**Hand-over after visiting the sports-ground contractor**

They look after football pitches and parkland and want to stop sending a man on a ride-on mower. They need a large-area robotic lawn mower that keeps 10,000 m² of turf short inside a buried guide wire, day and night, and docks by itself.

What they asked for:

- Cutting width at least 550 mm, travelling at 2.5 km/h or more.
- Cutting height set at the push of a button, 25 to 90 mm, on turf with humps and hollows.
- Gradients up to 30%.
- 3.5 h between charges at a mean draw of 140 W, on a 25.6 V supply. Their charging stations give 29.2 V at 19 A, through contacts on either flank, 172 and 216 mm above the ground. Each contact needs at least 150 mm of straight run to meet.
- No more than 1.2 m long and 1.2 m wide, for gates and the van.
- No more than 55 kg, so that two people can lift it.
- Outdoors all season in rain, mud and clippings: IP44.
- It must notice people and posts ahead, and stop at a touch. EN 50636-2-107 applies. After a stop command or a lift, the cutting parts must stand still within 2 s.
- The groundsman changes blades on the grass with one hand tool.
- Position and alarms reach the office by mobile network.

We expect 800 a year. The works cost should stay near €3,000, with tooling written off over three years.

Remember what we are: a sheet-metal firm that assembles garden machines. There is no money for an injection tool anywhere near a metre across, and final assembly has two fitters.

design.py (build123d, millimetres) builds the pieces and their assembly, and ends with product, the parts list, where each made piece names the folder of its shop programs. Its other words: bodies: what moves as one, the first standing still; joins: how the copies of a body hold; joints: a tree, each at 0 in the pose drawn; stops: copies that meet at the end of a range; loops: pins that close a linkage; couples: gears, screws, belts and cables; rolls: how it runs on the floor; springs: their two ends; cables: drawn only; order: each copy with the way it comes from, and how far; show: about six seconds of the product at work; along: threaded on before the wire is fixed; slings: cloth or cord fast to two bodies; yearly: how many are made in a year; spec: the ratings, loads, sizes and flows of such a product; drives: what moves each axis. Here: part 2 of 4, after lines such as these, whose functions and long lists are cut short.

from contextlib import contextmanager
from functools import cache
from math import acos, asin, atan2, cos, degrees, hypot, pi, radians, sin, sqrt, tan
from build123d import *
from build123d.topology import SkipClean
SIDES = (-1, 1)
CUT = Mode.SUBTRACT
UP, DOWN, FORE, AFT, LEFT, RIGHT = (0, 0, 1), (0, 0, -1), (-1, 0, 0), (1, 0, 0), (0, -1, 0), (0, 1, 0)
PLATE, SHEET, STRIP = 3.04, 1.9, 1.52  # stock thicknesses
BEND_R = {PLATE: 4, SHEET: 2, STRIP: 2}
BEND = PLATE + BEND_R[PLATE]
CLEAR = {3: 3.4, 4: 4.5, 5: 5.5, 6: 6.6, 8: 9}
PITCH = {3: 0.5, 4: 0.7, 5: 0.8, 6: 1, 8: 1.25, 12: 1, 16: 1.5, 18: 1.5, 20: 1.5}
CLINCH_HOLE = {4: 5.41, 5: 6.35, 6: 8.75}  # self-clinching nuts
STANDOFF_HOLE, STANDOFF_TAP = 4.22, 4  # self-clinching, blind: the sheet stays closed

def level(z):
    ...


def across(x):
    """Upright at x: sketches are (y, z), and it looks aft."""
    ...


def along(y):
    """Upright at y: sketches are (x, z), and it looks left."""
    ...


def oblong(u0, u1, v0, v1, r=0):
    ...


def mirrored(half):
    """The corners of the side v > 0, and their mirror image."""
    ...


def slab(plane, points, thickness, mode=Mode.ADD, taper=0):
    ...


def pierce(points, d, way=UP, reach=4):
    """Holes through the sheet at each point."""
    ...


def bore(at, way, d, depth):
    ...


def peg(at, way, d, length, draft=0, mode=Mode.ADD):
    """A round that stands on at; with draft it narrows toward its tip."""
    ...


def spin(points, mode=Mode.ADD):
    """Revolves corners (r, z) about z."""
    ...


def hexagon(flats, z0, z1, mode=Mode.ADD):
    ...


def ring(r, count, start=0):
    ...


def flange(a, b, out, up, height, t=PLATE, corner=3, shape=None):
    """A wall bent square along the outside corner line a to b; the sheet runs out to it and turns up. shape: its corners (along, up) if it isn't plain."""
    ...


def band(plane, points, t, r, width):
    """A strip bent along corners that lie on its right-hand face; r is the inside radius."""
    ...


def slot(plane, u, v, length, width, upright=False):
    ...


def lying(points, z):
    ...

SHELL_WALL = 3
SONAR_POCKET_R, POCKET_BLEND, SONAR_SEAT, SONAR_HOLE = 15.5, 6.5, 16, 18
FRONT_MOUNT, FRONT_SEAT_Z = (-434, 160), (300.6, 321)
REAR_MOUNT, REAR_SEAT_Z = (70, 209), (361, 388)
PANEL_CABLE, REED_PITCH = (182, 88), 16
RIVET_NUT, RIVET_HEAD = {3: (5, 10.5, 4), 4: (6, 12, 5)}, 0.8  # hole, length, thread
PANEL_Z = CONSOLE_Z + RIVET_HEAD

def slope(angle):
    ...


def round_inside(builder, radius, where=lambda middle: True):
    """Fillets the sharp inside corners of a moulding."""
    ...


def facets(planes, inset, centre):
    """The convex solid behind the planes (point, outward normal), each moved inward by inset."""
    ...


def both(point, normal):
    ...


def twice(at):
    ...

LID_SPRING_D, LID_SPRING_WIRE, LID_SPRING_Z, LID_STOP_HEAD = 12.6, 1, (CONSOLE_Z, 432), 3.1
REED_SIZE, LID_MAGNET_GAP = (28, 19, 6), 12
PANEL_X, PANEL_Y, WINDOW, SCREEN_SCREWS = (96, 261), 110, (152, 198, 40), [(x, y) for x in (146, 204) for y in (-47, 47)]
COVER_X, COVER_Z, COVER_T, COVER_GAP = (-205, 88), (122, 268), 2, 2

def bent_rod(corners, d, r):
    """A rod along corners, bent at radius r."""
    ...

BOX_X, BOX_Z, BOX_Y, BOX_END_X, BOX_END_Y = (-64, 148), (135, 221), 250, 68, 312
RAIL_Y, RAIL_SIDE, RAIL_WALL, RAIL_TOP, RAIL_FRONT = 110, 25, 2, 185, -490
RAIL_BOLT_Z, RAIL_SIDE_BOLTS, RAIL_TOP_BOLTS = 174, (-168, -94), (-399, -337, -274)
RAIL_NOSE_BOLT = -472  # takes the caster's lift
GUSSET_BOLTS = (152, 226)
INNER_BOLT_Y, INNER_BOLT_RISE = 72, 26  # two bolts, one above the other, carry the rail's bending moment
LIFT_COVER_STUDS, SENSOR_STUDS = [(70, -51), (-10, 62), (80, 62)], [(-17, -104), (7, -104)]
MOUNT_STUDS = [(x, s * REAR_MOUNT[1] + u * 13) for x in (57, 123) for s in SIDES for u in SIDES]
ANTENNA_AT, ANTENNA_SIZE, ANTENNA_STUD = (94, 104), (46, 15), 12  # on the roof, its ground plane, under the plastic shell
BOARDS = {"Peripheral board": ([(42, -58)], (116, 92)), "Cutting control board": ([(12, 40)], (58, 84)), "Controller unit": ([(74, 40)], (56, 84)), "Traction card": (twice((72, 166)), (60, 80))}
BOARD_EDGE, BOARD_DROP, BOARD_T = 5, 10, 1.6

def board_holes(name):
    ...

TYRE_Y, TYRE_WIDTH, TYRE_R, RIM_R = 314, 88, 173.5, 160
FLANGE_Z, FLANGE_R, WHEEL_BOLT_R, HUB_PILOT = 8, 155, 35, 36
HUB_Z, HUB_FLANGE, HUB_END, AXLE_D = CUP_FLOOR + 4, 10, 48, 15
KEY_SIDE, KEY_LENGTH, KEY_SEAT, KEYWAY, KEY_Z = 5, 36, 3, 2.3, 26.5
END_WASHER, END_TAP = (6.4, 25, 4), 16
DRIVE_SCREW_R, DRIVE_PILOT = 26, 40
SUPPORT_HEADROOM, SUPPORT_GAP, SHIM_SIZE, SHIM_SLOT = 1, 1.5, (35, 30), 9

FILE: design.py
HUB_OUTSIDE = [(HUB_PILOT / 2 - 0.5, FLANGE_Z), (HUB_PILOT / 2, FLANGE_Z + 0.5), (HUB_PILOT / 2, HUB_Z), (42.5, HUB_Z), (43, HUB_Z + 0.5), (43, HUB_Z + HUB_FLANGE - 0.5), (42.5, HUB_Z + HUB_FLANGE),
               (23, HUB_Z + HUB_FLANGE), (23, HUB_END - 1), (22, HUB_END)]
HUB_INSIDE = [(AXLE_D / 2 + 0.5, HUB_END), (AXLE_D / 2, HUB_END - 0.5), (AXLE_D / 2, FLANGE_Z + 0.5), (AXLE_D / 2 + 0.5, FLANGE_Z)]


def make_wheel_hub():
    with BuildPart() as hub:
        spin(HUB_OUTSIDE + HUB_INSIDE)
        slab(level(FLANGE_Z), oblong(0, AXLE_D / 2 + KEYWAY, -KEY_SIDE / 2, KEY_SIDE / 2), HUB_END - FLANGE_Z, CUT)
        pierce(lying(ring(WHEEL_BOLT_R, 6), HUB_Z), CLEAR[5], reach=12)
    return hub.part


# ---------------------------------------------------------------- rails and front plate
HEADS = [(-272, -210), (-150, 0), (-272, 210)]
STAY_LENGTH, STAY_ANGLE, STAY_GAP, CASE_PIVOT_Z = 135, 23, 45, 115
STAY_RUN, STAY_DROP = STAY_LENGTH * cos(radians(STAY_ANGLE)), STAY_LENGTH * sin(radians(STAY_ANGLE))
PIVOT_Z = (CASE_PIVOT_Z + STAY_DROP, CASE_PIVOT_Z + STAY_DROP + STAY_GAP)
WEB_X = -STAY_RUN - 19  # front of a head bracket, from its spindle
BRACKET_Y, BRACKET_Z, BRACKET_BOLT = 70, (140, 244), (26, 232)
ANGLE_BOLT = (WEB_X - 40, 151)
PLATE_TOP, PLATE_FRONT, PLATE_FRONT_Y, PLATE_TAB_X = RAIL_TOP + PLATE, -520, 178, -261
PLATE_WINDOW = [(-441, 15, 4), (-441, 73, 4), (-327, 73, 4), (-327, 37, 4), (-381, 15, 10)]
CROSSBAR_BOLTS, COIL_BOLTS, COIL_SCREWS = (-165, 0, 165), twice((-500, 34)), [(s * 18, 156) for s in SIDES]
CROSSBAR_Z = 203
SWIVEL, FIXTURE_BOLTS = (-520, 107), [(-501, 77), (-501, 137)]
SLIDE_D, SLIDE_HOLE, SLIDE_BOLT = 17.2, 17.5, 22
FRONT_SENSOR_X = FRONT_MOUNT[0] - 34
TUBE_AT, TUBE_D, TUBE_WALL, TUBE_END = (-212, 275), 30, 2, 236
STAND_BOLTS = (TUBE_AT[0] - 14, TUBE_AT[0] + 10)


def make_rail():
    """x along it, from the box forward; its axis lies at y = 0."""
    half, middle = RAIL_SIDE / 2, RAIL_TOP - RAIL_SIDE / 2
    with BuildPart() as rail:
        slab(across(RAIL_FRONT), oblong(-half, half, middle - half, middle + half, 1), BOX_X[0] - RAIL_FRONT)
        slab(across(RAIL_FRONT), oblong(RAIL_WALL - half, half - RAIL_WALL, middle - half + RAIL_WALL, middle + half - RAIL_WALL), BOX_X[0] - RAIL_FRONT, CUT)
        pierce([(x, 0, middle) for x in RAIL_TOP_BOLTS], 9, reach=half)
        pierce([(RAIL_NOSE_BOLT, 0, RAIL_TOP)], 9)
        pierce([(x, 0, RAIL_BOLT_Z) for x in RAIL_SIDE_BOLTS + STAND_BOLTS], 9, RIGHT, half)
    return rail.part


def make_gusset(s):
    x, y, z = BOX_X[0], RAIL_Y + RAIL_SIDE / 2, RAIL_TOP - RAIL_SIDE - PLATE
    front, wide, relief = -188, 241, BEND + 4
    with BuildPart() as gusset:
        corners = [(front, y + BEND), (x - relief, y + BEND), (x - relief, y + relief), (x - BEND, y + relief), (x - BEND, wide), (-86, wide, 3), (front, y + 15, 3)]
        slab(level(z), [(u, s * v, *r) for u, v, *r in corners], PLATE)
        slab(level(z), [(-148, s * 146, 3), (-90, s * 146, 3), (-90, s * 204, 3)], PLATE, CUT)
        flange((front, s * y, z), (x - relief, s * y, z), (0, -s, 0), UP, 29)
        flange((x, s * (y + relief), z), (x, s * wide, z), AFT, UP, 29)
        pierce([(u, s * y, RAIL_BOLT_Z) for u in RAIL_SIDE_BOLTS], CLEAR[6], RIGHT)
        pierce([(x, s * v, RAIL_BOLT_Z) for v in GUSSET_BOLTS], CLEAR[6], AFT)
    return gusset.part


def make_inner_bracket():
    """Its corner stands on the origin: the long leg runs to -x, the short one to -y."""
    high, bolt = INNER_BOLT_RISE + 9, RAIL_Y - RAIL_SIDE / 2 - INNER_BOLT_Y
    with BuildPart() as bracket:
        slab(along(0), mirrored([(-BEND, high), (-30, high, 10), (-120, 13, 3)]), PLATE)
        flange((0, 0, -high), (0, 0, high), AFT, LEFT, bolt + 20)
        pierce([(x - BOX_X[0], 0, 0) for x in RAIL_SIDE_BOLTS], CLEAR[6], RIGHT)
        pierce([(0, -bolt, u * INNER_BOLT_RISE) for u in SIDES], CLEAR[6], AFT)
    return bracket.part


def make_front_plate():
    outer, middle = HEADS[0][0] + WEB_X, HEADS[1][0] + WEB_X
    y0, y1, high = HEADS[2][1] - BRACKET_Y, HEADS[2][1] + BRACKET_Y - 3, BRACKET_Z[1] - RAIL_TOP
    with BuildPart() as plate:
        slab(level(RAIL_TOP), mirrored([(middle - BEND, BRACKET_Y), (middle - BEND - 3, BRACKET_Y), (middle - BEND - 3, BRACKET_Y + 9), (PLATE_TAB_X, BRACKET_Y + 9, 3), (PLATE_TAB_X, 124, 3),
                                        (outer - BEND - 3, 124, 2), (outer - BEND - 3, y0), (outer - BEND, y0), (outer - BEND, y1), (outer - BEND - 5, y1), (PLATE_FRONT + BEND + 5, PLATE_FRONT_Y), (PLATE_FRONT + BEND, PLATE_FRONT_Y)]), PLATE)
        flange((PLATE_FRONT, -PLATE_FRONT_Y, RAIL_TOP), (PLATE_FRONT, PLATE_FRONT_Y, RAIL_TOP), FORE, UP, 29)
        flange((middle, -BRACKET_Y, RAIL_TOP), (middle, BRACKET_Y, RAIL_TOP), AFT, UP, high, corner=8)
        for s in SIDES:
            flange((outer, s * y0, RAIL_TOP), (outer, s * y1, RAIL_TOP), AFT, UP, high, corner=8)
            slab(level(RAIL_TOP), [(x, s * y, r) for x, y, r in PLATE_WINDOW], PLATE, CUT)
        pierce([(x + WEB_X, y + s * BRACKET_BOLT[0], BRACKET_BOLT[1]) for x, y in HEADS for s in SIDES], CLEAR[6], AFT)
        pierce([(PLATE_FRONT, y, CROSSBAR_Z) for y in CROSSBAR_BOLTS], CLINCH_HOLE[6], AFT)
        bolts = [(x, RAIL_Y) for x in (RAIL_NOSE_BOLT, *RAIL_TOP_BOLTS)] + FIXTURE_BOLTS + [(FRONT_MOUNT[0], FRONT_MOUNT[1] + u * SLIDE_BOLT) for u in SIDES]
        pierce(lying([at for bolt in bolts for at in twice(bolt)], RAIL_TOP), CLEAR[6])
        pierce([(x + ANGLE_BOLT[0], y, RAIL_TOP) for x, y in HEADS], CLINCH_HOLE[6])
        pierce(lying(COIL_BOLTS, RAIL_TOP), CLINCH_HOLE[5])
        pierce(lying(twice(FRONT_MOUNT), RAIL_TOP), SLIDE_HOLE)
        pierce(lying(FRONT_SENSOR_SCREWS, RAIL_TOP), 3)
        pierce(lying(PLATE_STRUTS, RAIL_TOP), CLEAR[4])
    return plate.part


FRONT_SENSOR_SCREWS = [(FRONT_SENSOR_X, s * FRONT_MOUNT[1] + u * REED_PITCH / 2) for s in SIDES for u in SIDES]


def make_front_crossbar():
    top = CROSSBAR_Z + 18
    with BuildPart() as bar:
        band(along(PLATE_FRONT_Y), [(PLATE_FRONT, PLATE_TOP + 3), (PLATE_FRONT, top), (PLATE_FRONT - 20, top)], PLATE, BEND_R[PLATE], 2 * PLATE_FRONT_Y)
        pierce([(PLATE_FRONT, y, CROSSBAR_Z) for y in CROSSBAR_BOLTS], CLEAR[6], AFT)
    return bar.part


COIL_X = PLATE_FRONT - 4


def make_coil_support():
    with BuildPart() as support:
        band(along(47), [(COIL_BOLTS[0][0] + 9, RAIL_TOP), (COIL_X, RAIL_TOP), (COIL_X, 142)], PLATE, BEND_R[PLATE], 94)
        pierce(lying(COIL_BOLTS, RAIL_TOP), CLEAR[5])
        pierce([(COIL_X, y, z) for y, z in COIL_SCREWS], CLEAR[5], AFT)
    return support.part


# ---------------------------------------------------------------- casters: built about the swivel axis, trailing toward +x
CASTER_R, CASTER_WIDTH, TRAIL, ARM_BOW, ARM_Z, ARM_D, ARM_BEND = 50, 32, 49, 60, 88, 8, 12
AXLE_NUT_Y, AXLE_END_Y, AXLE_THREAD = 20, 33, 63
STEM_PINS, STEM_TOP, CASTER_TRAVEL = (109, 168.5), 179, 6
CASTER_HUB_Z, CASTER_HUB_D, CASTER_SCREW_R, FIXTURE_X = (137, 142, 167), 26, 17.5, -28
ARM_CORNERS = [(0, 0, STEM_TOP), (0, 0, ARM_Z), (0, -ARM_BOW, ARM_Z), (TRAIL, -ARM_BOW, CASTER_R), (TRAIL, AXLE_END_Y, CASTER_R)]
# The hub's four screws run on through spacers, which prop the fixture against a knock; the rear two go through the front plate too
CASTER_SCREWS = ring(CASTER_SCREW_R, 4, 45)
PLATE_STRUTS = [(SWIVEL[0] + x, s * SWIVEL[1] + y) for s in SIDES for x, y in CASTER_SCREWS if x > 0]
CASTER_SPRING = (13, 1.8, STEM_PINS[0] + 1.5 + 1.6, CASTER_HUB_Z[0] - 1.6)  # outside, wire, from, to


def make_caster_arm():
    with BuildPart() as arm:
        add(bent_rod(ARM_CORNERS, ARM_D, ARM_BEND))
        pierce([(0, 0, z) for z in STEM_PINS], 3, RIGHT, ARM_D)
    return arm.part


CASTER_HUB_OUTSIDE = [(22.5, CASTER_HUB_Z[0]), (23, CASTER_HUB_Z[0] + 0.5), (23, CASTER_HUB_Z[1] - 0.5), (22.5, CASTER_HUB_Z[1]), (CASTER_HUB_D / 2, CASTER_HUB_Z[1]),
                      (CASTER_HUB_D / 2, CASTER_HUB_Z[2] - 2), (CASTER_HUB_D / 2 - 1, CASTER_HUB_Z[2] - 1)]
# Seats for a 608 bearing below and a 8 x 10 flanged bush above.
CASTER_HUB_INSIDE = [(5, CASTER_HUB_Z[2] - 1), (5, CASTER_HUB_Z[0] + 8), (9, CASTER_HUB_Z[0] + 8), (9, CASTER_HUB_Z[0] + 7), (10.995, CASTER_HUB_Z[0] + 7), (10.995, CASTER_HUB_Z[0] + 0.4), (11.4, CASTER_HUB_Z[0])]


def make_caster_hub():
    with BuildPart() as hub:
        spin(CASTER_HUB_OUTSIDE + CASTER_HUB_INSIDE)
        pierce(lying(CASTER_SCREWS, CASTER_HUB_Z[0]), CLEAR[4], reach=5)
    return hub.part


def make_caster_fixture():
    low, wide, rear = CASTER_HUB_Z[1], 41, FIXTURE_BOLTS[0][0] - SWIVEL[0] + 9.5
    with BuildPart() as fixture:
        slab(across(FIXTURE_X), oblong(-wide, wide, low + BEND, RAIL_TOP - BEND), PLATE)
        flange((FIXTURE_X, -wide, RAIL_TOP), (FIXTURE_X, wide, RAIL_TOP), UP, AFT, rear - FIXTURE_X)
        flange((FIXTURE_X, -wide, low), (FIXTURE_X, wide, low), DOWN, AFT, 0, shape=[(2 * wide, 16, 3), (wide + 19, 49, 5), (wide - 19, 49, 5), (0, 16, 3)])
        pierce([(0, 0, low)], CASTER_HUB_D + 0.3)
        pierce(lying(CASTER_SCREWS, low) + lying(CASTER_SCREWS, RAIL_TOP), CLEAR[4])
        pierce([(0, 0, RAIL_TOP)], 14)
        pierce([(x - SWIVEL[0], y - SWIVEL[1], RAIL_TOP) for x, y in FIXTURE_BOLTS], CLEAR[6])
    return fixture.part


# ---------------------------------------------------------------- cutting heads: built about the spindle, at the height drawn
CUT_HEIGHT, CUT_RANGE, SWATH = 60, (22, 100), 633
BLADE_SIZE, BLADE_T, BLADE_R, BLADE_HOLE, BLADE_BEVEL = (51, 18), 0.91, 72, 5.3, 20
BLADE_REACH = SWATH / 2 - HEADS[2][1] - BLADE_R
DISC_R, DISC_T, DISC_Z = 93, 4.76, 65.3
SKID_R, SKID_Z, SKID_HOLE, SKID_SCREW_R = 90, 52, 11, 23
SKID_TOP = SKID_Z + SHEET
CAP_R, CAP_Z, HOLDER_R, HOLDER_TOP = 32, 41, 30, 61.5
HOLDER_WALL = 2
CASE_Z, CASE_R, CASE_FLOOR, CASE_WALL, CASE_PAD_Y, CASE_SCREW_R = (97, 170), 41, 4, 3, 48.1, 45.5
MOTOR_D, MOTOR_HIGH, MOTOR_PILOT, MOTOR_SCREW_R, MOTOR_SHAFT, MOTOR_SHAFT_END = 70, 44, 22, 24, 8, 74
CUSHION_R, CUSHION_T, CUSHION_SET, CARD_D, CARD_HOLE = (29, 38), 5, 3.5, 77, (17, -17)
CARD_Z = CASE_Z[0] + CASE_FLOOR + MOTOR_HIGH + CUSHION_SET
LID_GASKET, LID_GASKET_SET, CASE_CAP_T, GLAND_AT, GLAND_BOSS = 2, 1.6, 3, (0, -20), 6
CASE_CAP_Z = CASE_Z[1] + LID_GASKET_SET
CASE_CAP_TOP = CASE_CAP_Z + CASE_CAP_T

CASE_SCREWS, CASE_TAP = ring(CASE_SCREW_R, 4, 45), (13, 16)
CORE_DRAFT = 3  # of the holes that are cast in the case's floor
SET_SCREW_Z, CUTTER_TOP = 89, 94
STAY_EYE_R, STAY_BORE, STAY_HUB_Y, STAY_ARM_Y, STAY_WEB_X, STAY_NOTCH_X = 9, 12, (27, 65.5), (49.5, 60.5), 64, 28
STAY_RIB, STAY_HIGH, PIVOT_D, COLLAR_LENGTH = 2.6, 8, 10, 13
SHAFT_Y = BRACKET_Y - PLATE


def make_head_bracket():
    z0, z1 = BRACKET_Z
    with BuildPart() as bracket:
        slab(across(WEB_X), oblong(BEND - BRACKET_Y, BRACKET_Y - BEND, z0, z1), PLATE)
        for s in SIDES:
            flange((WEB_X, s * BRACKET_Y, z0), (WEB_X, s * BRACKET_Y, z1), (0, s, 0), AFT, 31, shape=[(z1 - z0 - 18, 31, 8), (14, 31, 8)])
        pierce([(-STAY_RUN, s * BRACKET_Y, z) for s in SIDES for z in PIVOT_Z], CLEAR[6], RIGHT)
        pierce([(WEB_X, s * BRACKET_BOLT[0], BRACKET_BOLT[1]) for s in SIDES] + [(WEB_X, 0, ANGLE_BOLT[1])], CLINCH_HOLE[6], AFT)
    return bracket.part


def make_head_angle():
    with BuildPart() as angle:
        band(along(10.5), [(WEB_X, BRACKET_Z[0]), (WEB_X, RAIL_TOP), (ANGLE_BOLT[0] - 13, RAIL_TOP)], PLATE, BEND_R[PLATE], 21)
        pierce([(ANGLE_BOLT[0], 0, RAIL_TOP)], CLEAR[6])
        pierce([(WEB_X, 0, ANGLE_BOLT[1])], CLEAR[6], AFT)
    return angle.part


def make_stay():
    """A ribbed fork: x from the bracket's pivot to the case's; it parts at z = 0."""
    (h0, h1), (a0, a1), rib = STAY_HUB_Y, STAY_ARM_Y, STAY_RIB
    half = [(STAY_WEB_X, a0 - 12), (STAY_WEB_X + 16, a0), (STAY_LENGTH - 7, a0), (STAY_LENGTH - 7, a1), (7, a1), (7, h0), (STAY_NOTCH_X, h0)]
    pockets = [oblong(STAY_EYE_R + 1, STAY_WEB_X - rib, h0 + rib, a1 - rib, 2), oblong(STAY_NOTCH_X + rib, STAY_WEB_X - rib, rib / 2, h0, 2),
               [(STAY_WEB_X, a0 - 8, 1), (STAY_WEB_X + 15, a0 + rib), (STAY_LENGTH - STAY_EYE_R - 1, a0 + rib, 1), (STAY_LENGTH - STAY_EYE_R - 1, a1 - rib, 1), (STAY_WEB_X, a1 - rib, 1)]]
    with BuildPart() as stay:
        for up in SIDES:
            plane = Plane((0, 0, 0), AFT, (0, 0, up))
            slab(plane, mirrored(half), STAY_HIGH, taper=1)
            for s in SIDES:
                for corners in pockets:
                    slab(plane.offset(STAY_HIGH), [(u, s * v, *r) for u, v, *r in corners], 1.5 - STAY_HIGH, CUT, taper=1)
        for s in SIDES:
            for x, (y0, y1) in ((0, STAY_HUB_Y), (STAY_LENGTH, STAY_ARM_Y)):
                eye = Solid.make_cylinder(STAY_EYE_R, y1 - y0, Plane((x, s * y0, 0), z_dir=(0, s, 0)))
                for y, way in ((y0, -1), (y1, 1)):
                    for up in SIDES:
                        eye = eye.split(Plane((x, s * y, 0), z_dir=(0, s * way, up * slope(1))), Keep.BOTTOM)
                add(eye)
                bore((x, s * (y0 - 1), 0), (0, s, 0), STAY_BORE, y1 - y0 + 2)
    return stay.part


SHAFT_OUTSIDE = [(PIVOT_D / 2 - 0.5, 0), (PIVOT_D / 2, 0.5), (PIVOT_D / 2, 2 * SHAFT_Y - 0.5), (PIVOT_D / 2 - 0.5, 2 * SHAFT_Y)]  # bright bar, h9
SHAFT_TAP, SHAFT_DRILL = 15, 19


def tapped(at, way, d, thread, depth):
    """A tapped blind hole: the thread at its major diameter, and the tap drill beyond it."""
    bore(at, way, d, thread)
    bore(at, way, d - PITCH[d], depth)


def make_stay_shaft():
    with BuildPart() as shaft:
        spin([(0, 0), *SHAFT_OUTSIDE, (0, 2 * SHAFT_Y)])
        for z, way in ((0, UP), (2 * SHAFT_Y, DOWN)):
            tapped((0, 0, z), way, 6, SHAFT_TAP, SHAFT_DRILL)
    return shaft.part


COLLAR_OUTSIDE = [(PIVOT_D / 2, 0), (PIVOT_D / 2, COLLAR_LENGTH - 0.3), (PIVOT_D / 2 - 0.3, COLLAR_LENGTH)]
COLLAR_BORE = 6.2


def make_stay_collar():
    with BuildPart() as collar:
        spin([(COLLAR_BORE / 2, 0), *COLLAR_OUTSIDE, (COLLAR_BORE / 2, COLLAR_LENGTH)])
    return collar.part


# A pair of torsion springs carries half of a head's 18 N as drawn and three quarters at the lowest cut, so the head always sinks onto its strap.
# Wire, mean radius, turns, pitch, legs, and the degrees that each is wound up as drawn
TORSION_WIRE, TORSION_R, TORSION_TURNS, TORSION_PITCH, TORSION_LEGS, TORSION_PRELOAD, TORSION_Y = 2.2, 8, 8, 2.4, (26, 34), 57, 3


def torsion_legs():
    """Root and heading (x, z) of the leg on the bracket and of the one under the stay."""
    wire, r = TORSION_WIRE / 2, TORSION_R
    gap, leg = -STAY_RUN - WEB_X - PLATE, TORSION_LEGS[0]
    lean = atan2(leg, r + wire) - acos(gap / hypot(leg, r + wire))
    edge = Vector(STAY_NOTCH_X + STAY_HIGH * slope(1), -STAY_HIGH).rotate(Axis.Z, -STAY_ANGLE)
    root = atan2(edge.Y, edge.X) + acos((r + wire) / edge.length)
    return [((-r * cos(lean), r * sin(lean)), (-sin(lean), -cos(lean))), ((r * cos(root), r * sin(root)), (sin(root), -cos(root)))]


def torsion_turns():
    (a, _), (b, _) = torsion_legs()
    return TORSION_TURNS + (atan2(a[1], a[0]) - atan2(b[1], b[0])) % (2 * pi) / (2 * pi)


def torsion_tips(s):
    ends = (TORSION_Y, TORSION_Y + torsion_turns() * TORSION_PITCH)
    return [((root[0], s * y, root[1]), (way[0], 0, way[1]), leg) for (root, way), y, leg in zip(torsion_legs(), ends, TORSION_LEGS)]


def make_torsion_spring(s):
    wire, legs = TORSION_WIRE, torsion_tips(s)
    with BuildPart() as spring:
        start, length = (0, s * (TORSION_Y - wire / 2), 0), torsion_turns() * TORSION_PITCH + wire
        peg(start, (0, s, 0), 2 * TORSION_R + wire + 0.02, length + 0.02)
        bore(start, (0, s, 0), 2 * TORSION_R - wire - 0.02, length + 1)
        for root, way, leg in legs:
            peg(root, way, wire - 0.02, leg)
    return spring.part


def case_plan(z, r, lobe):
    """The case's outline at height z: a round with four screw lobes."""
    return level(z) * Face(Wire.make_circle(r)).fuse(*(Pos(*at) * Face(Wire.make_circle(lobe)) for at in CASE_SCREWS)).face()


def pad_y(z):
    return CASE_PAD_Y - (CASE_Z[1] - z) * slope(0.5)


def case_body():
    z0, z1 = CASE_Z
    with BuildPart() as body:
        peg((0, 0, z0), UP, 2 * CASE_R, z1 - z0, -1)
        for at in CASE_SCREWS:
            peg((*at, z1), DOWN, 10.5, 20, 2)
        pads = [((0, 0, z1), UP), ((0, 0, CASE_PIVOT_Z - 9), DOWN), ((7, 0, z1), (1, 0, -slope(0.5))), ((-7, 0, z1), (-1, 0, -slope(0.5))), *both((0, CASE_PAD_Y, z1), (0, 1, -slope(0.5)))]
        add(facets(pads, 0, (0, 0, z0)))
    return body.part


def make_motor_case(machined=True):
    z0, z1 = CASE_Z
    with BuildPart() as case:
        add(case_body())
        spin([(0, z0 + CASE_FLOOR), (CASE_R - CASE_WALL, z0 + CASE_FLOOR, 1.5), (CASE_RIM_R - CASE_WALL, z1 + CASE_FLOOR), (0, z1 + CASE_FLOOR)], CUT)
        peg((0, 0, z0), UP, MOTOR_PILOT + 0.2, CASE_FLOOR, -CORE_DRAFT, CUT)
        for at in lying(ring(MOTOR_SCREW_R, 4, 45), z0):
            peg(at, UP, CLEAR[4], CASE_FLOOR, -CORE_DRAFT, CUT)
        if machined:
            for at in CASE_SCREWS:
                tapped((*at, z1), DOWN, 4, *CASE_TAP)
            pierce([(0, s * (CASE_PAD_Y - 5), z) for s in SIDES for z in (CASE_PIVOT_Z, CASE_PIVOT_Z + STAY_GAP)], 6, RIGHT, 7)
    return case.part


CASE_RIM_R = CASE_R + (CASE_Z[1] - CASE_Z[0]) * slope(1)


def make_case_gasket():
    with BuildPart() as gasket:
        spin(oblong(CASE_RIM_R - CASE_WALL - 1, CASE_SCREW_R - 2.1, 0, LID_GASKET))
    return gasket.part


def make_case_cap(machined=True):
    foot = CARD_Z + BOARD_T + CUSHION_SET
    with BuildPart() as cap:
        for at in CASE_SCREWS:  # feet, which set the gasket's squeeze
            peg((*at, CASE_CAP_Z), DOWN, 11.2, LID_GASKET_SET, 2)
        peg((0, 0, CASE_CAP_Z), DOWN, 2 * CASE_SCREW_R, LID_GASKET_SET, -2, CUT)
        extrude(case_plan(CASE_CAP_Z, CASE_RIM_R, 5.6), CASE_CAP_T)
        spin([(30.8, CASE_CAP_Z), (31.3, foot), (33.7, foot), (34.2, CASE_CAP_Z)])
        peg((*GLAND_AT, CASE_CAP_TOP), UP, 28, GLAND_BOSS, 2)
        peg((*GLAND_AT, CASE_CAP_Z), UP, 20 if machined else 17, CASE_CAP_T + GLAND_BOSS, 0 if machined else -3, CUT)
        pierce(lying(CASE_SCREWS, CASE_CAP_Z), CLEAR[4])
    return cap.part


def make_card_cushion():
    with BuildPart() as cushion:
        spin(oblong(*CUSHION_R, 0, CUSHION_T))
    return cushion.part


def make_drive_card():
    with BuildPart() as card:
        peg((0, 0, 0), UP, CARD_D, BOARD_T)
        pierce([(*CARD_HOLE, 0)], 7)
    return card.part


def make_board(name):
    (w, h) = BOARDS[name][1]
    with BuildPart() as board:
        slab(level(0), oblong(-w / 2, w / 2, -h / 2, h / 2), BOARD_T)
        pierce(lying(board_holes(name), 0), 3.2)
    return board.part


GUARD_RING = (32, 78, 2)  # radius, lower edge, wall
GUARD_NOTCH = [(-6, GUARD_RING[1]), (6, GUARD_RING[1]), (4.5, SET_SCREW_Z + 4, 3), (-4.5, SET_SCREW_Z + 4, 3)]  # for the key of the set screw


def guard_body():
    r, low, wall = GUARD_RING
    with BuildPart() as body:
        peg((0, 0, low), UP, 2 * r, CASE_Z[0] - low, 1.5)
        fillet(body.edges().sort_by(Axis.Z)[-1], 1.5 * wall)
    return body.part


def make_head_guard():
    r, low, wall = GUARD_RING
    with BuildPart() as guard:
        add(guard_body())
        peg((0, 0, low), UP, 2 * (r - wall), CASE_Z[0] - low - wall, 1.5, CUT)
        round_inside(guard, wall / 2)
        pierce([(0, 0, CASE_Z[0])], 20)
        pierce(lying(ring(MOTOR_SCREW_R, 4, 45), CASE_Z[0]), CLEAR[4])
        slab(across(r - 6), GUARD_NOTCH, 8, CUT)
    return guard.part


CUTTER_THREAD = (DISC_Z + DISC_T + 1, 84)
CUTTER_OUTSIDE = [(5.6, SKID_TOP), (6, SKID_TOP + 0.4), (6, SKID_TOP + 6), (7.5, SKID_TOP + 6), (7.5, DISC_Z - 3), (14.5, DISC_Z - 3), (15, DISC_Z - 2.5), (15, DISC_Z), (9, DISC_Z),
                  (9, CUTTER_THREAD[1] - 1.2), (7.8, CUTTER_THREAD[1]), (7.8, CUTTER_TOP - 0.5), (7.3, CUTTER_TOP)]
CUTTER_BORE_END, CUTTER_TAP = MOTOR_SHAFT_END - 1, 12


def make_cutter_shaft():
    with BuildPart() as shaft:
        spin([(0, SKID_TOP), *CUTTER_OUTSIDE, (0, CUTTER_TOP)])
        tapped((0, 0, SKID_TOP), UP, 5, CUTTER_TAP, CUTTER_TOP - SKID_TOP)
        bore((0, 0, CUTTER_BORE_END), UP, MOTOR_SHAFT, CUTTER_TOP)
        bore((0, 0, SET_SCREW_Z), AFT, 6, 10)
    return shaft.part


def make_blade_disc():
    with BuildPart() as disc:
        peg((0, 0, DISC_Z), UP, 2 * DISC_R, DISC_T)
        pierce([(0, 0, DISC_Z)], 18.2, reach=6)
        pierce(lying(ring(BLADE_R, 3), DISC_Z), 8.3, reach=6)
    return disc.part


BLADE_PLAN = oblong(BLADE_REACH - BLADE_SIZE[0], BLADE_REACH, -BLADE_SIZE[1] / 2, BLADE_SIZE[1] / 2)


def make_blade():
    """Its pivot is the origin; both long edges are ground."""
    half, land = BLADE_SIZE[1] / 2, BLADE_T / slope(BLADE_BEVEL)
    with BuildPart() as blade:
        slab(across(BLADE_REACH - BLADE_SIZE[0]), [(-half, 0), (half, 0), (half - land, BLADE_T), (land - half, BLADE_T)], BLADE_SIZE[0])
        pierce([(0, 0, 0)], BLADE_HOLE)
    return blade.part


# The insert stays in the disc. The blade swings under it on a shoulder screw, which comes out through a hole in the skid disc.
BLADE_SCREW_HEAD = (9, 2)
BLADE_PIN, BLADE_PLAY, BLADE_SCREW_THREAD = 5, 2, 6  # its shoulder, across and long, and its M4 thread
INSERT_FLATS, INSERT_HEAD, INSERT_BLANK, INSERT_THREAD, INSERT_TIP, INSERT_TAP = 13, 4, 7.2, -1.3, -14.7, (7.5, 10)  # from the face that bears on the disc


def make_blade_insert():
    with BuildPart() as insert:
        spin([(0, 0), (INSERT_BLANK / 2, 0), (INSERT_BLANK / 2, INSERT_THREAD), (4, INSERT_THREAD), (4, INSERT_TIP), (0, INSERT_TIP)])
        hexagon(INSERT_FLATS, 0, INSERT_HEAD)
        tapped((0, 0, INSERT_HEAD), DOWN, 4, *INSERT_TAP)
    return insert.part


def make_skid_disc():
    with BuildPart() as disc:
        peg((0, 0, SKID_Z), UP, 2 * SKID_R, SHEET)
        pierce([(0, 0, SKID_Z)], 21)
        pierce(lying(ring(BLADE_R, 2), SKID_Z), SKID_HOLE)
        pierce(lying(ring(SKID_SCREW_R, 3), SKID_Z), CLEAR[3])
    return disc.part


def holder_body():
    with BuildPart() as body:
        peg((0, 0, SKID_TOP), UP, 2 * HOLDER_R, HOLDER_TOP - SKID_TOP, 2)
    return body.part


# The bearing's seat is bored after moulding, 0.03 tight.
SKID_SEAT = [(12.3, SKID_TOP), (11.985, SKID_TOP + 0.3), (11.985, SKID_TOP + 6), (10.5, SKID_TOP + 6)]


def make_bearing_holder(machined=True):
    """Holds the outer ring of a 6901 bearing on the skid disc"""
    floor, root = HOLDER_TOP - HOLDER_WALL, HOLDER_WALL / 2
    boss = make_round((0, SKID_TOP), (3.5, SKID_TOP), (3.6, floor, root), (5, floor), (5, HOLDER_TOP), (0, HOLDER_TOP))
    with BuildPart() as holder:
        add(holder_body())
        spin([(14.5, SKID_TOP), (14.7, floor, root), (HOLDER_R - 2.4, floor, root), (HOLDER_R - 2.2, SKID_TOP)], CUT)
        with Locations(*ring(SKID_SCREW_R, 3)):
            add(boss)
        if machined:
            spin([(0, SKID_TOP), *SKID_SEAT, (0, SKID_SEAT[-1][1])], CUT)
        else:
            peg((0, 0, SKID_TOP), UP, 23.5, 5.7, 1, CUT)
        pierce([(0, 0, HOLDER_TOP)], 21)
        pierce(lying(ring(SKID_SCREW_R, 3), HOLDER_TOP), CLEAR[3], reach=9)
    return holder.part


def bottom_cap_body(d=0):
    with BuildPart() as body:
        spin([(0, SKID_Z + d), (0, CAP_Z + d), (17 - 0.15 * d, CAP_Z + d), (CAP_R - 0.3 - d, CAP_Z + 4.5 + 0.75 * d, 3 - d), (CAP_R - d, SKID_Z + d)])
    return body.part


def make_bottom_cap():
    with BuildPart() as cap:
        add(bottom_cap_body())
        add(bottom_cap_body(2.2), mode=CUT)
        for at in ring(SKID_SCREW_R, 3):
            peg((*at, SKID_Z), DOWN, 6, 7.6, -1)
            peg((*at, SKID_Z), DOWN, 2.3, 7.2, 0.5, CUT)
    return cap.part


# ---------------------------------------------------------------- height setting: reels and pulley are built about z, the strap's pin toward +x
REEL_R, REEL_WIDTH, REEL_HUB_R, REEL_HUB, CROSS_HOLE = 30, 24, 19, 18, 6.2
STRAP_T, STRAP_WIDTH, STRAP_PIN, STRAP_LOOP = 1, 20, 4, 260
PULLEY_R, PULLEY_X, PULLEY_Y, PULLEY_BORE, KEYHOLE = 22.5, -5, -58, 10, 6.35
PULLEY_Z = TUBE_AT[1] - REEL_R + PULLEY_R
STRAP_WRAP, DRIVE_WRAP = 115, 135  # degrees, as drawn
STRAP_X, STRAP_PIN_Z = TUBE_AT[0] + REEL_R - STRAP_PIN / 2, CASE_CAP_TOP + 10
STAND_Y, BUSH_D, COLLAR_WIDTH = RAIL_Y + RAIL_SIDE / 2, 34, 16
LIFT_WALL_Y, LIFT_COVER_X, LIFT_COVER_WIDTH, LIFT_COVER_TOP, LIFT_SCREWS = -34, (-37, 110), 80, 303, [(u * 20, v * 20) for u in SIDES for v in SIDES]
ANGLE_SENSOR_Y = -84


def reel_body():
    """Drum from z = 0 down, hub upward; it parts at z = 0."""
    with BuildPart() as body:
        peg((0, 0, 0), DOWN, 2 * REEL_R + 0.1, REEL_WIDTH, 0.7)
        peg((0, 0, 0), UP, 2 * REEL_HUB_R, REEL_HUB, 0.7)
    return body.part


def make_reel(machined=True):
    pin = (REEL_R - STRAP_PIN / 2, 0)
    with BuildPart() as reel:
        add(reel_body())
        spin([(REEL_HUB_R - 1, -REEL_WIDTH), (REEL_HUB_R - 0.7, -3), (REEL_R - 3.3, -3), (REEL_R - 3, -REEL_WIDTH)], CUT)
        boss = Solid.make_cone(6, 6.4, REEL_WIDTH, Plane((*pin, -REEL_WIDTH)))
        add(boss.cut(boss.cut(reel_body())))
        round_inside(reel, 1)
        peg((*pin, 0), DOWN, KEYHOLE, REEL_WIDTH, -0.7, CUT)
        peg((0, 0, -REEL_WIDTH), UP, TUBE_D + 0.2, REEL_WIDTH + REEL_HUB, -0.6, CUT)
        if machined:
            pierce([(0, 0, REEL_HUB / 2)], CROSS_HOLE, RIGHT, REEL_R)
    return reel.part


def collar_body():
    with BuildPart() as body:
        peg((0, 0, 0), UP, 2 * REEL_HUB_R, COLLAR_WIDTH, 0.7)
    return body.part


def make_stop_collar(machined=True):
    with BuildPart() as collar:
        add(collar_body())
        peg((0, 0, COLLAR_WIDTH), DOWN, TUBE_D + 0.2, COLLAR_WIDTH, -0.7, CUT)
        if machined:
            pierce([(0, 0, COLLAR_WIDTH / 2)], CROSS_HOLE, AFT, REEL_R)
    return collar.part


def radial(angle):
    """A direction square to the lift tube, in degrees from aft toward up."""
    return Vector(cos(radians(angle)), 0, sin(radians(angle)))


# What sits on the lift tube: y of the drum's hub face, the way its hub points, the angle of its strap's pin or, on a collar, of its cross screw.
HEAD_REELS = [(y + way * REEL_WIDTH / 2, way, STRAP_WRAP) for (x, y), way in zip(HEADS, (1, 1, -1))]
DRIVE_REEL = (PULLEY_Y - REEL_WIDTH / 2, -1, 270 - DRIVE_WRAP)
STOP_COLLARS = [(s * (STAND_Y + PLATE + 2.3), s, 90) for s in SIDES]
CROSS_SCREWS = [(y + way * REEL_HUB / 2, angle - 90) for y, way, angle in (*HEAD_REELS, DRIVE_REEL)] + [(y + way * COLLAR_WIDTH / 2, angle) for y, way, angle in STOP_COLLARS]


def make_lift_tube():
    with BuildPart() as tube:
        peg((0, -TUBE_END, 0), RIGHT, TUBE_D, 2 * TUBE_END)
        bore((0, -TUBE_END, 0), RIGHT, TUBE_D - 2 * TUBE_WALL, 2 * TUBE_END)
        for y, angle in CROSS_SCREWS:
            pierce([(0, y, 0)], CROSS_HOLE, radial(angle), TUBE_D)
    return tube.part


def make_tube_stand():
    (x, z), (b0, b1) = TUBE_AT, STAND_BOLTS
    with BuildPart() as stand:
        slab(along(PLATE / 2), [(b0 - 12, RAIL_BOLT_Z - 13, 3), (b1 + 11, RAIL_BOLT_Z - 13, 3), (b1 + 11, RAIL_TOP + 10), (x + 25, z - 10), (x + 25, z + 25, 20), (x - 26, z + 25, 20)], PLATE)
        pierce([(x, 0, z)], BUSH_D, RIGHT)
        pierce([(u, 0, RAIL_BOLT_Z) for u in STAND_BOLTS], CLEAR[6], RIGHT)
    return stand.part


def webbing(steps, start, heading):
    """A strap laid out in x and z by its inner face, from start: a length is straight, (radius, degrees) curls to the left."""
    faces = []
    for side in (0, STRAP_T):
        at, angle, edges = Vector(*start), heading, []
        for step in steps:
            way, right = (Vector(cos(radians(angle + k)), sin(radians(angle + k))) for k in (0, -90))
            if isinstance(step, tuple):
                centre = at - right * step[0]
                on = lambda turn, r: centre + right.rotate(Axis.Z, turn) * r
                edges.append(Edge.make_three_point_arc(*(on(step[1] * k / 2, step[0] + side) for k in range(3))))
                at, angle = on(step[1], step[0]), angle + step[1]
            else:
                edges.append(Edge.make_line(at + right * side, at + right * side + way * step))
                at += way * step
        faces.append(edges)
    ends = [Edge.make_line(faces[0][k] @ u, faces[1][k] @ u) for k, u in ((0, 0), (-1, 1))]
    with BuildPart() as strap:
        extrude(along(STRAP_WIDTH / 2) * Face(Wire(faces[0] + faces[1] + ends)), STRAP_WIDTH, dir=LEFT)
    return strap.part


def wrap(r, angle):
    """Round a drum, and into the loop on its pin; the loop's sewn tail is left out"""
    tuck = 1.1
    return [(r, angle - degrees(tuck / (r - STRAP_PIN / 2))), tuck, (STRAP_PIN / 2, STRAP_LOOP)]


# Each strap about its reel's axis: what lies before its free length, that length and what follows, where the free length starts, and its heading.
HEAD_STRAP = ([(STRAP_PIN / 2, STRAP_LOOP)], [TUBE_AT[1] - STRAP_PIN_Z, *wrap(REEL_R, STRAP_WRAP)], (REEL_R, STRAP_PIN_Z - TUBE_AT[1]), 90)
DRIVE_STRAP = (wrap(REEL_R, DRIVE_WRAP)[::-1], [PULLEY_X - TUBE_AT[0], *wrap(PULLEY_R, DRIVE_WRAP)], (0, -REEL_R), 0)


def make_strap(before, after, start, heading):
    at = Vector(*start)
    for step in before[::-1]:
        way = Vector(cos(radians(heading)), sin(radians(heading)))
        if isinstance(step, tuple):
            left = way.rotate(Axis.Z, 90) * step[0]
            at, heading = at + left - left.rotate(Axis.Z, -step[1]), heading - step[1]
        else:
            at -= way * step
    return webbing(before + after, at, heading)


def make_strap_bracket(head):
    """Long and pointing aft on an outer head, short and pointing forward on the middle one."""
    pin = STRAP_X - HEADS[head][0]
    x, y = max(CASE_SCREWS) if pin > 0 else (-max(CASE_SCREWS)[0], max(CASE_SCREWS)[1])
    y, ear, bend = abs(y), STRAP_WIDTH / 2 + 1 + SHEET, SHEET + BEND_R[SHEET]
    with BuildPart() as bracket:
        if pin > 0:
            corners = [(pin + 8, ear - bend), (pin - 12, ear - bend), (pin - 12, ear + 2), (x + 6, y + 6, 4), (x - 6, y + 6, 4)]
        else:
            corners = [(pin - 8, ear - bend), (pin + 11, ear - bend), (pin + 11, y - 6), (x - 6, y - 6, 2), (x - 6, y + 6, 4), (pin + 19, y + 6, 6)]
        slab(level(CASE_CAP_TOP), mirrored(corners), SHEET)
        for s in SIDES:
            flange((pin - 8, s * ear, CASE_CAP_TOP), (pin + 8, s * ear, CASE_CAP_TOP), (0, s, 0), UP, 15, SHEET, corner=4)
        pierce([(pin, s * ear, STRAP_PIN_Z) for s in SIDES], STRAP_PIN, RIGHT)
        pierce([(x, s * y, CASE_CAP_TOP) for s in SIDES], CLEAR[4])
    return bracket.part


PULLEY_OUTSIDE = [(PULLEY_R - 0.5, 0), (PULLEY_R, 0.5), (PULLEY_R, REEL_WIDTH - 0.5), (PULLEY_R - 0.5, REEL_WIDTH)]
PULLEY_SET_Z = 9


def make_pulley():
    with BuildPart() as pulley:
        spin([(PULLEY_BORE / 2, 0), *PULLEY_OUTSIDE, (PULLEY_BORE / 2, REEL_WIDTH)])
        pierce([(PULLEY_R - STRAP_PIN / 2, 0, 0)], KEYHOLE, reach=REEL_WIDTH)
        bore((0, 0, PULLEY_SET_Z), RIGHT, 6, PULLEY_R + 1)
    return pulley.part


def make_lift_cover():
    (x0, x1), y0, y1, z0, z1 = LIFT_COVER_X, LIFT_WALL_Y, LIFT_WALL_Y + LIFT_COVER_WIDTH, BOX_Z[1], LIFT_COVER_TOP
    bend = SHEET + BEND_R[SHEET]
    with BuildPart() as cover:
        band(across(x0), [(y0 - 27, z0), (y0 + SHEET, z0), (y0 + SHEET, z1 - SHEET), (y1 - SHEET, z1 - SHEET), (y1 - SHEET, z0), (y1 + 27, z0)], SHEET, BEND_R[SHEET], x1 - x0 - bend)
        flange((x1, y0 + bend + 0.5, z1), (x1, y1 - bend - 0.5, z1), AFT, DOWN, 56, SHEET)
        pierce(lying(LIFT_COVER_STUDS, z0), CLEAR[6])
        pierce([(PULLEY_X, y0, PULLEY_Z)], 22.3, RIGHT)
        pierce([(PULLEY_X + u, y0, PULLEY_Z + v) for u, v in LIFT_SCREWS], CLEAR[5], RIGHT)
    return cover.part


def make_sensor_bracket():
    y = ANGLE_SENSOR_Y
    with BuildPart() as bracket:
        band(across(PULLEY_X - 21), [(y - 32, BOX_Z[1]), (y, BOX_Z[1]), (y, PULLEY_Z + 14)], PLATE, BEND_R[PLATE], 42)
        pierce(lying(SENSOR_STUDS, BOX_Z[1]), CLEAR[6])
        pierce([(PULLEY_X + u * REED_PITCH / 2, y, PULLEY_Z) for u in SIDES], CLEAR[3], RIGHT)
    return bracket.part


# ---------------------------------------------------------------- shell mounts, built about the mount's axis
SLIDE_WIDTH, SLIDE_FLANGE, SLIDE_SPIGOT, SLIDE_BORE, SHELL_LIFT, GUIDE_HIGH = 22, 6, 16, 10.2, 10, 21
SLIDE_TOP = PLATE_TOP + SLIDE_FLANGE
GUIDE_Z = SLIDE_TOP + STRIP
WAIST_HIGH, HEX_SPACER = 36, 30
# At the rear, lifting brings the upper magnet from 6 to 4 mm of a short-range switch, and a push takes the front one from 12 to 17 mm off its own.
C_X, C_TOP, C_WIDTH, BUFFER_HIGH = (-38, 66), 343, 50, 30
LEAF_X, LEAF_R, LEAF_TOP = -20, 6.5, REAR_SEAT_Z[0] - BUFFER_HIGH
LEAF_MAGNET_X, LEAF_MAGNET_Z = 29, 308


def make_mount_slide(machined=True):
    with BuildPart() as slide:
        slab(level(PLATE_TOP), oblong(-SLIDE_WIDTH / 2, SLIDE_WIDTH / 2, -SLIDE_BOLT - 7, SLIDE_BOLT + 7, 6), 2.5, taper=1)
        peg((0, 0, PLATE_TOP), UP, SLIDE_D - 0.6, SLIDE_FLANGE, 1)
        peg((0, 0, PLATE_TOP), DOWN, SLIDE_D, SLIDE_SPIGOT, 0.7)
        for s in SIDES:
            peg((0, s * SLIDE_BOLT, PLATE_TOP), UP, 12, SLIDE_FLANGE, 1)
            peg((0, s * SLIDE_BOLT, PLATE_TOP), UP, CLEAR[6], SLIDE_FLANGE, -1, CUT)
        peg((0, 0, SLIDE_TOP), DOWN, SLIDE_BORE - 0.1 * (not machined), SLIDE_FLANGE + SLIDE_SPIGOT, 0 if machined else 0.7, CUT)
    return slide.part


MAGNET_ARM_Z = PLATE_TOP + 2 * REED_SIZE[2] + 10  # the magnet lies 10 mm off its switch, and 20 when the shell is lifted


def make_magnet_arm():
    x = FRONT_SENSOR_X - FRONT_MOUNT[0]
    with BuildPart() as arm:
        band(along(14), [(x - 11, MAGNET_ARM_Z), (-17, MAGNET_ARM_Z), (-17, SLIDE_TOP), (10, SLIDE_TOP)], STRIP, BEND_R[STRIP], 28)
        pierce([(0, 0, SLIDE_TOP)], 8.4)
        pierce([(x - 1, u * REED_PITCH / 2, MAGNET_ARM_Z) for u in SIDES], CLEAR[3])
    return arm.part


def make_guide_plate():
    with BuildPart() as plate:
        slab(level(GUIDE_Z), oblong(-11, 11, -SLIDE_BOLT - 4, SLIDE_BOLT + 4, 2), PLATE)
        pierce([(0, 0, GUIDE_Z)], 8.4)
        for s in SIDES:
            slot(level(GUIDE_Z), 0, s * (SLIDE_BOLT + 5), 20.6, 10.6, upright=True)
    return plate.part


MOUNT_FEET = [(x - REAR_MOUNT[0], y - REAR_MOUNT[1]) for x, y in MOUNT_STUDS if y > 0]


def make_mount_bracket():
    (x0, x1), z = C_X, BOX_Z[1]
    with BuildPart() as bracket:
        band(along(C_WIDTH / 2), [(LEAF_MAGNET_X + 14, C_TOP), (x0, C_TOP), (x0, z), (x1, z)], PLATE, BEND_R[PLATE], C_WIDTH)
        slab(level(C_TOP - PLATE), oblong(-22, 22, -17, 17, 14), PLATE, CUT)
        pierce(lying(MOUNT_FEET, z), CLEAR[6])
        pierce([(LEAF_MAGNET_X + 2, u * REED_PITCH / 2, C_TOP) for u in SIDES], 3)
        pierce([(x0, u * REED_PITCH / 2, LEAF_MAGNET_Z) for u in SIDES], 3, AFT)
    return bracket.part

def make_mount_leaf():
    z = BOX_Z[1] + PLATE
    with BuildPart() as leaf:
        band(along(C_WIDTH / 2 - 2), [(LEAF_MAGNET_X + 12, LEAF_TOP), (LEAF_X, LEAF_TOP), (LEAF_X, 280), (36, z), (C_X[1], z)], STRIP, LEAF_R, C_WIDTH - 4)
        pierce([(0, 0, LEAF_TOP)], 8.4)
        pierce([(x, y, z) for x, y in MOUNT_FEET if x > 0], CLEAR[6])
        pierce([(LEAF_MAGNET_X, u * REED_PITCH / 2, LEAF_TOP) for u in SIDES], CLEAR[3])
        pierce([(LEAF_X, u * REED_PITCH / 2, LEAF_MAGNET_Z) for u in SIDES], CLEAR[3], AFT)
    return leaf.part


# ---------------------------------------------------------------- bought parts, to their catalogue sizes
FLATS = {3: 5.5, 4: 7, 5: 8, 6: 10, 8: 13, 18: 27}
FLANGE_HEAD = {5: (11.8, 5.4), 6: (14.2, 6.6), 8: (18, 8.1)}  # DIN 6921
CAP_HEAD = {4: (7, 3), 5: (8.5, 4), 6: (10, 5)}  # ISO 4762: head, key
PAN_HEAD = {2.9: (5.5, 2.4), 3: (5.6, 2.4), 4: (8, LID_STOP_HEAD), 4.8: (9.1, 3.9)}
CLINCH_BODY = {5: (8.7, 2), 6: (11, 4)}


def make_round(*corners):
    """A plain bought part of one turned outline (r, z)."""
    with BuildPart() as part:
        spin(list(corners))
    return part.part


def make_sleeve(inside, outside, length):
    return make_round(*oblong(inside / 2, outside / 2, 0, length))


def make_flange_bolt(d, length):
    wide, high = FLANGE_HEAD[d]
    with BuildPart() as bolt:
        spin([(0, -length), (d / 2 - 0.5, -length), (d / 2, 0.5 - length), (d / 2, 0), (wide / 2, 0), (wide / 2, 1.1), (FLATS[d] / 2 - 0.1, 2.2), (0, 2.2)])
        hexagon(FLATS[d], 1, high)
    return bolt.part


def make_socket_screw(d, length):
    with BuildPart() as screw:
        spin([(0, -length), (d / 2 - 0.4, -length), (d / 2, 0.4 - length), (d / 2, 0), (CAP_HEAD[d][0] / 2, 0), (CAP_HEAD[d][0] / 2, d), (0, d)])
        hexagon(CAP_HEAD[d][1], d / 2, d, CUT)
    return screw.part


def make_button_screw(length):
    """ISO 7380 M5."""
    with BuildPart() as screw:
        spin([(0, -length), (2.5, -length), (2.5, 0), (4.75, 0), (4.75, 0.4), (3.6, 1.9), (1.9, 2.75), (0, 2.75)])
        hexagon(3, 0.8, 3, CUT)
    return screw.part


def make_pan_screw(d, length, pointed=False):
    wide, high = PAN_HEAD[d]
    with BuildPart() as screw:
        spin([(0, -length), (0.1 * d if pointed else d / 2 - 0.3, -length), (d / 2, (0.8 * d if pointed else 0.3) - length), (d / 2, 0), (wide / 2, 0), (wide / 2, 0.6 * high), (wide / 3, high), (0, high)])
        for way in (AFT, RIGHT):
            slab(Plane((0, 0, high / 2), way, UP), oblong(-wide / 4, wide / 4, -d / 10, d / 10), high, CUT)
    return screw.part


def make_set_screw(length):
    with BuildPart() as screw:
        spin([(0, -length), (2.4, -length), (3, 0.6 - length), (3, 0), (0, 0)])
        hexagon(3, -3, 0, CUT)
    return screw.part


def make_shoulder_screw(d, shoulder, thread, thread_length, head):
    with BuildPart() as screw:
        spin([(0, -shoulder - thread_length), (thread / 2, -shoulder - thread_length), (thread / 2, -shoulder), (d / 2 - 0.02, -shoulder), (d / 2 - 0.02, 0), (head[0] / 2, 0), (head[0] / 2, head[1]), (0, head[1])])
        hexagon(d / 2, head[1] / 3, head[1], CUT)
    return screw.part


def make_nut(d, high, skirt=0, crown=0, flats=None):
    """A hexagon nut, with a flange under it or a nylon crown on it."""
    flats = flats or FLATS[d]
    with BuildPart() as nut:
        hexagon(flats, 0, high)
        if skirt:
            spin([(0, 0), (skirt / 2, 0), (skirt / 2, 1.1), (0, 3)])
        if crown:
            spin([(0, high), (0.47 * flats, high), (0.4 * flats, crown), (0, crown)])
        bore((0, 0, 0), UP, d, high + crown)
    return nut.part


def make_standoff():
    """Its head lies sunk in the sheet; drawn plain"""
    with BuildPart() as standoff:
        peg((0, 0, 0), UP, STANDOFF_HOLE, BOARD_DROP)
        bore((0, 0, BOARD_DROP), DOWN, 3, STANDOFF_TAP)
    return standoff.part


def make_clinch_nut(d):
    wide, high = CLINCH_BODY[d]
    return make_round((d / 2, -0.9), (CLINCH_HOLE[d] / 2, -0.9), (CLINCH_HOLE[d] / 2, 0), (wide / 2, 0), (wide / 2, high), (d / 2, high))


def make_rivet_nut(d):
    """Its neck folds into a collar behind the wall; drawn straight"""
    hole, length, nut = RIVET_NUT[d]
    neck = d / 2 + 0.35
    return make_round((d / 2, -length), (hole / 2, -length), (hole / 2, 0), (hole / 2 + 1.5, 0), (hole / 2 + 1.5, RIVET_HEAD), (neck, RIVET_HEAD), (neck, nut - length), (d / 2, nut - length))


LUG_PALM, LUG_REACH, LUG_TUBE = 1.7, 18, 5.5


def make_ring_terminal():
    """The wire leaves along +x."""
    with BuildPart() as lug:
        peg((0, 0, 0), UP, 10, LUG_PALM)
        slab(level(0), [(0, -5), (6, -5), (11, -2), (11, 2), (6, 5), (0, 5)], LUG_PALM)
        peg((LUG_REACH, 0, LUG_TUBE / 2 + 0.05), FORE, LUG_TUBE, 9)
        bore((LUG_REACH, 0, LUG_TUBE / 2 + 0.05), FORE, 3.8, 7)
        pierce([(0, 0, 0)], 6.4)
    return lug.part


def make_bush(inside, outside, length, skirt):
    """A flanged plastic bush; the flange stands on z = 0."""
    wall = (outside - inside) / 2
    return make_round((inside / 2 + 0.03, wall - length), (outside / 2, wall - length), (outside / 2, 0), (skirt / 2, 0), (skirt / 2, wall), (inside / 2 + 0.03, wall))


def make_bearing_ring(inside, outside, width, inner):
    split = (inside + 0.32 * (outside - inside)) / 2
    if inner:
        return make_round(*oblong(inside / 2, split, 0, width))
    rim = outside / 2 - 0.16 * (outside - inside) / 2 - 0.6
    return make_round((split + 0.05, 0.3), (rim, 0.3), (rim, 0), (outside / 2, 0), (outside / 2, width), (rim, width), (rim, width - 0.3), (split + 0.05, width - 0.3))


def make_gland(d, cable):
    flats = d + 4 + (d < 20) * -1
    with BuildPart() as gland:
        spin([(0, -9), (d / 2, -9), (d / 2, 17), (flats / 2 - 0.5, 17), (flats / 2 - 4, 24), (0, 24)])
        hexagon(flats, 0, 4)
        hexagon(flats, 7, 17)
        bore((0, 0, -9), UP, cable, 33)
    return gland.part


TIGHT = 0.1  # of a plug or sleeve in its drilled hole


def dome(head):
    return [(head / 2, 0), (head / 2, 0.6), (head / 4, 1.5), (0, 1.7)]


def make_tube_plug():
    """Its ribs fold over in the tube; drawn plain"""
    r = (TUBE_D - 2 * TUBE_WALL + TIGHT) / 2
    return make_round((0, -10), (r - 0.6, -10), (r, -9), (r, 0), *dome(TUBE_D))


def make_barbed(hole, wall, head):
    """Four fingers that snap behind a wall, under a head of these corners."""
    r, length = hole / 2 - 0.05, wall + 3.5
    with BuildPart() as plug:
        spin([(0, 0), (r - 1, 0), (r - 1, -length), (r - 0.4, -length), (r + 0.45, -wall - 0.4), (r + 0.45, -wall), (r, -wall), (r, 0), *head])
        for way in (AFT, RIGHT):
            slab(Plane((0, 0, -length), way, UP), oblong(-hole, hole, -0.6, 0.6), length - 0.5, CUT)
    return plug.part


def make_cover_clip():
    """A push-in spacer clip: its foot goes into the shell, the cover snaps over its head."""
    gap, top = COVER_GAP - COVER_T / 2, COVER_GAP + COVER_T / 2
    return make_barbed(6.5, SHELL_WALL + 0.15, [(5, 0), (5, gap), (2.5, gap), (2.5, top), (3, top), (1.8, top + 2), (0, top + 2)])


def make_reed(tapped_holes):
    """A flat reed switch or magnet, with two tapped holes, or two slots by which its switching point is set."""
    with BuildPart() as reed:
        slab(level(0), oblong(-REED_SIZE[1] / 2, REED_SIZE[1] / 2, -REED_SIZE[0] / 2, REED_SIZE[0] / 2, 1), REED_SIZE[2])
        for u in SIDES:
            if tapped_holes:
                bore((0, u * REED_PITCH / 2, 0), UP, 3, REED_SIZE[2])
            else:
                slot(level(REED_SIZE[2] / 2), 0, u * REED_PITCH / 2, 6.2, 3.2)
    return reed.part


SONAR_FACE, SONAR_PROUD, SONAR_LENGTH = 52, 5, SONAR_SEAT + 5


def make_sonar():
    r = SONAR_FACE / 2
    return make_round((0, -SONAR_LENGTH), (SONAR_HOLE / 2 - 0.1, -SONAR_LENGTH), (SONAR_HOLE / 2 - 0.1, 0), (r, 0), (r, SONAR_PROUD, 1.5), (11.5, SONAR_PROUD), (9, 1), (7, 1), (7, 3.5, 1), (0, 3.5))


KEYS = [(152 + 15 * row, -94 + 15 * column) for row in range(3) for column in range(3)] + [(197, -79)] + [(210, y) for y in (-26, 0, 26)] + [(144, 86), (160, 76), (172, 64), (172, 88), (184, 76), (194, 58), (194, 94)]


def make_keypad():
    """Ten digits, three menu keys, four arrows, accept, back and on, round a clear window."""
    with BuildPart() as keypad:
        slab(level(0), mirrored([(228, 108, 10), (122, 100, 14)]), 0.8)
        slab(level(0.5), oblong(*WINDOW[:2], -WINDOW[2], WINDOW[2], 2), 1, CUT)
        add([Solid.make_cone(5.5, 4.5, 0.8, Plane((*at, 0.8))) for at in KEYS])
    return keypad.part


def make_screen():
    (x0, y0), (x1, y1), z = SCREEN_SCREWS[0], SCREEN_SCREWS[-1], PANEL_Z + SHEET - BOARD_DROP
    with BuildPart() as screen:
        slab(level(z - BOARD_T), oblong(x0 - 4, x1 + 4, y0 - 4, y1 + 4, 2), BOARD_T)
        slab(level(z), oblong(WINDOW[0] + 1, WINDOW[1] - 1, 1 - WINDOW[2], WINDOW[2] - 1), BOARD_DROP - 0.5)
        pierce(lying(SCREEN_SCREWS, z), 3.2)
    return screen.part


def make_controller():
    w, h = BOARDS["Controller unit"][1]
    with BuildPart() as unit:
        add(make_board("Controller unit"))
        slab(level(BOARD_T), oblong(-w / 2 + 3, w / 2 - 3, -h / 2 + 12, h / 2 - 12, 2), 14)
    return unit.part


def make_antenna():
    """A puck on z = 0; its two leads leave through the hollow M12 stud."""
    r, high = ANTENNA_SIZE[0] / 2, ANTENNA_SIZE[1]
    return make_round((0, 0), (4, 0), (4, -ANTENNA_STUD), (6, -ANTENNA_STUD), (6, 0), (r, 0), (r, high, 6), (0, high))


DRIVE_SHAFT, DRIVE_FACE_Y = 52, BOX_END_Y - PLATE


def make_gearmotor():
    with BuildPart() as motor:
        spin([(0, -152), (26, -152), (30, -148), (30, -74), (31, -72), (31, 0), (DRIVE_PILOT / 2, 0), (DRIVE_PILOT / 2, PLATE), (9.05, PLATE), (9.05, -25), (0, -25)])
        for at in ring(DRIVE_SCREW_R, 4, 45):
            bore((*at, 0), DOWN, 5, 13)
    return motor.part


def make_key(play=0.03):
    """It lies along x on z = 0."""
    with BuildPart() as key:
        with BuildSketch():
            SlotOverall(KEY_LENGTH - play, KEY_SIDE - play)
        extrude(amount=KEY_SIDE)
    return key.part


KEY_PLACE = Plane((AXLE_D / 2 - KEY_SEAT, 0, TYRE_Y - DRIVE_FACE_Y + KEY_Z), UP, AFT).location  # on the gearmotor's shaft


def make_gearmotor_shaft():
    r, seat = AXLE_D / 2 - 0.015, KEY_PLACE * make_key(0)
    with BuildPart() as shaft:
        spin([(0, -25), (9, -25), (9, PLATE), (r, PLATE), (r, DRIVE_SHAFT - 1), (r - 1, DRIVE_SHAFT), (0, DRIVE_SHAFT)])
        add(seat, mode=CUT)
        bore((0, 0, DRIVE_SHAFT), DOWN, 6, END_TAP)
    return shaft.part


def make_support_shim():
    """Its bolt stands on the origin; the slot opens toward -x."""
    long, wide = (size / 2 for size in SHIM_SIZE)
    with BuildPart() as shim:
        slab(level(0), oblong(-long, long, -wide, wide, 2), SUPPORT_GAP)
        slot(level(0), SHIM_SLOT / 2 - long, 0, 2 * long, SHIM_SLOT)
        slab(level(0), oblong(-long, -long / 2, -SHIM_SLOT / 2, SHIM_SLOT / 2), SUPPORT_GAP, CUT)
    return shim.part


def make_caster_tread():
    half = CASTER_WIDTH / 2
    return make_round((40, -half), (CASTER_R - 2, -half, 3), (CASTER_R, -7), (CASTER_R, 7), (CASTER_R - 2, half, 3), (40, half))


def make_caster_centre():
    half = CASTER_WIDTH / 2
    side = [(6.05, half), (22, half), (26, 6), (34, 6), (36, half - 1), (40, half - 1)]
    return make_round(*side, *((r, -z) for r, z in side[::-1]))
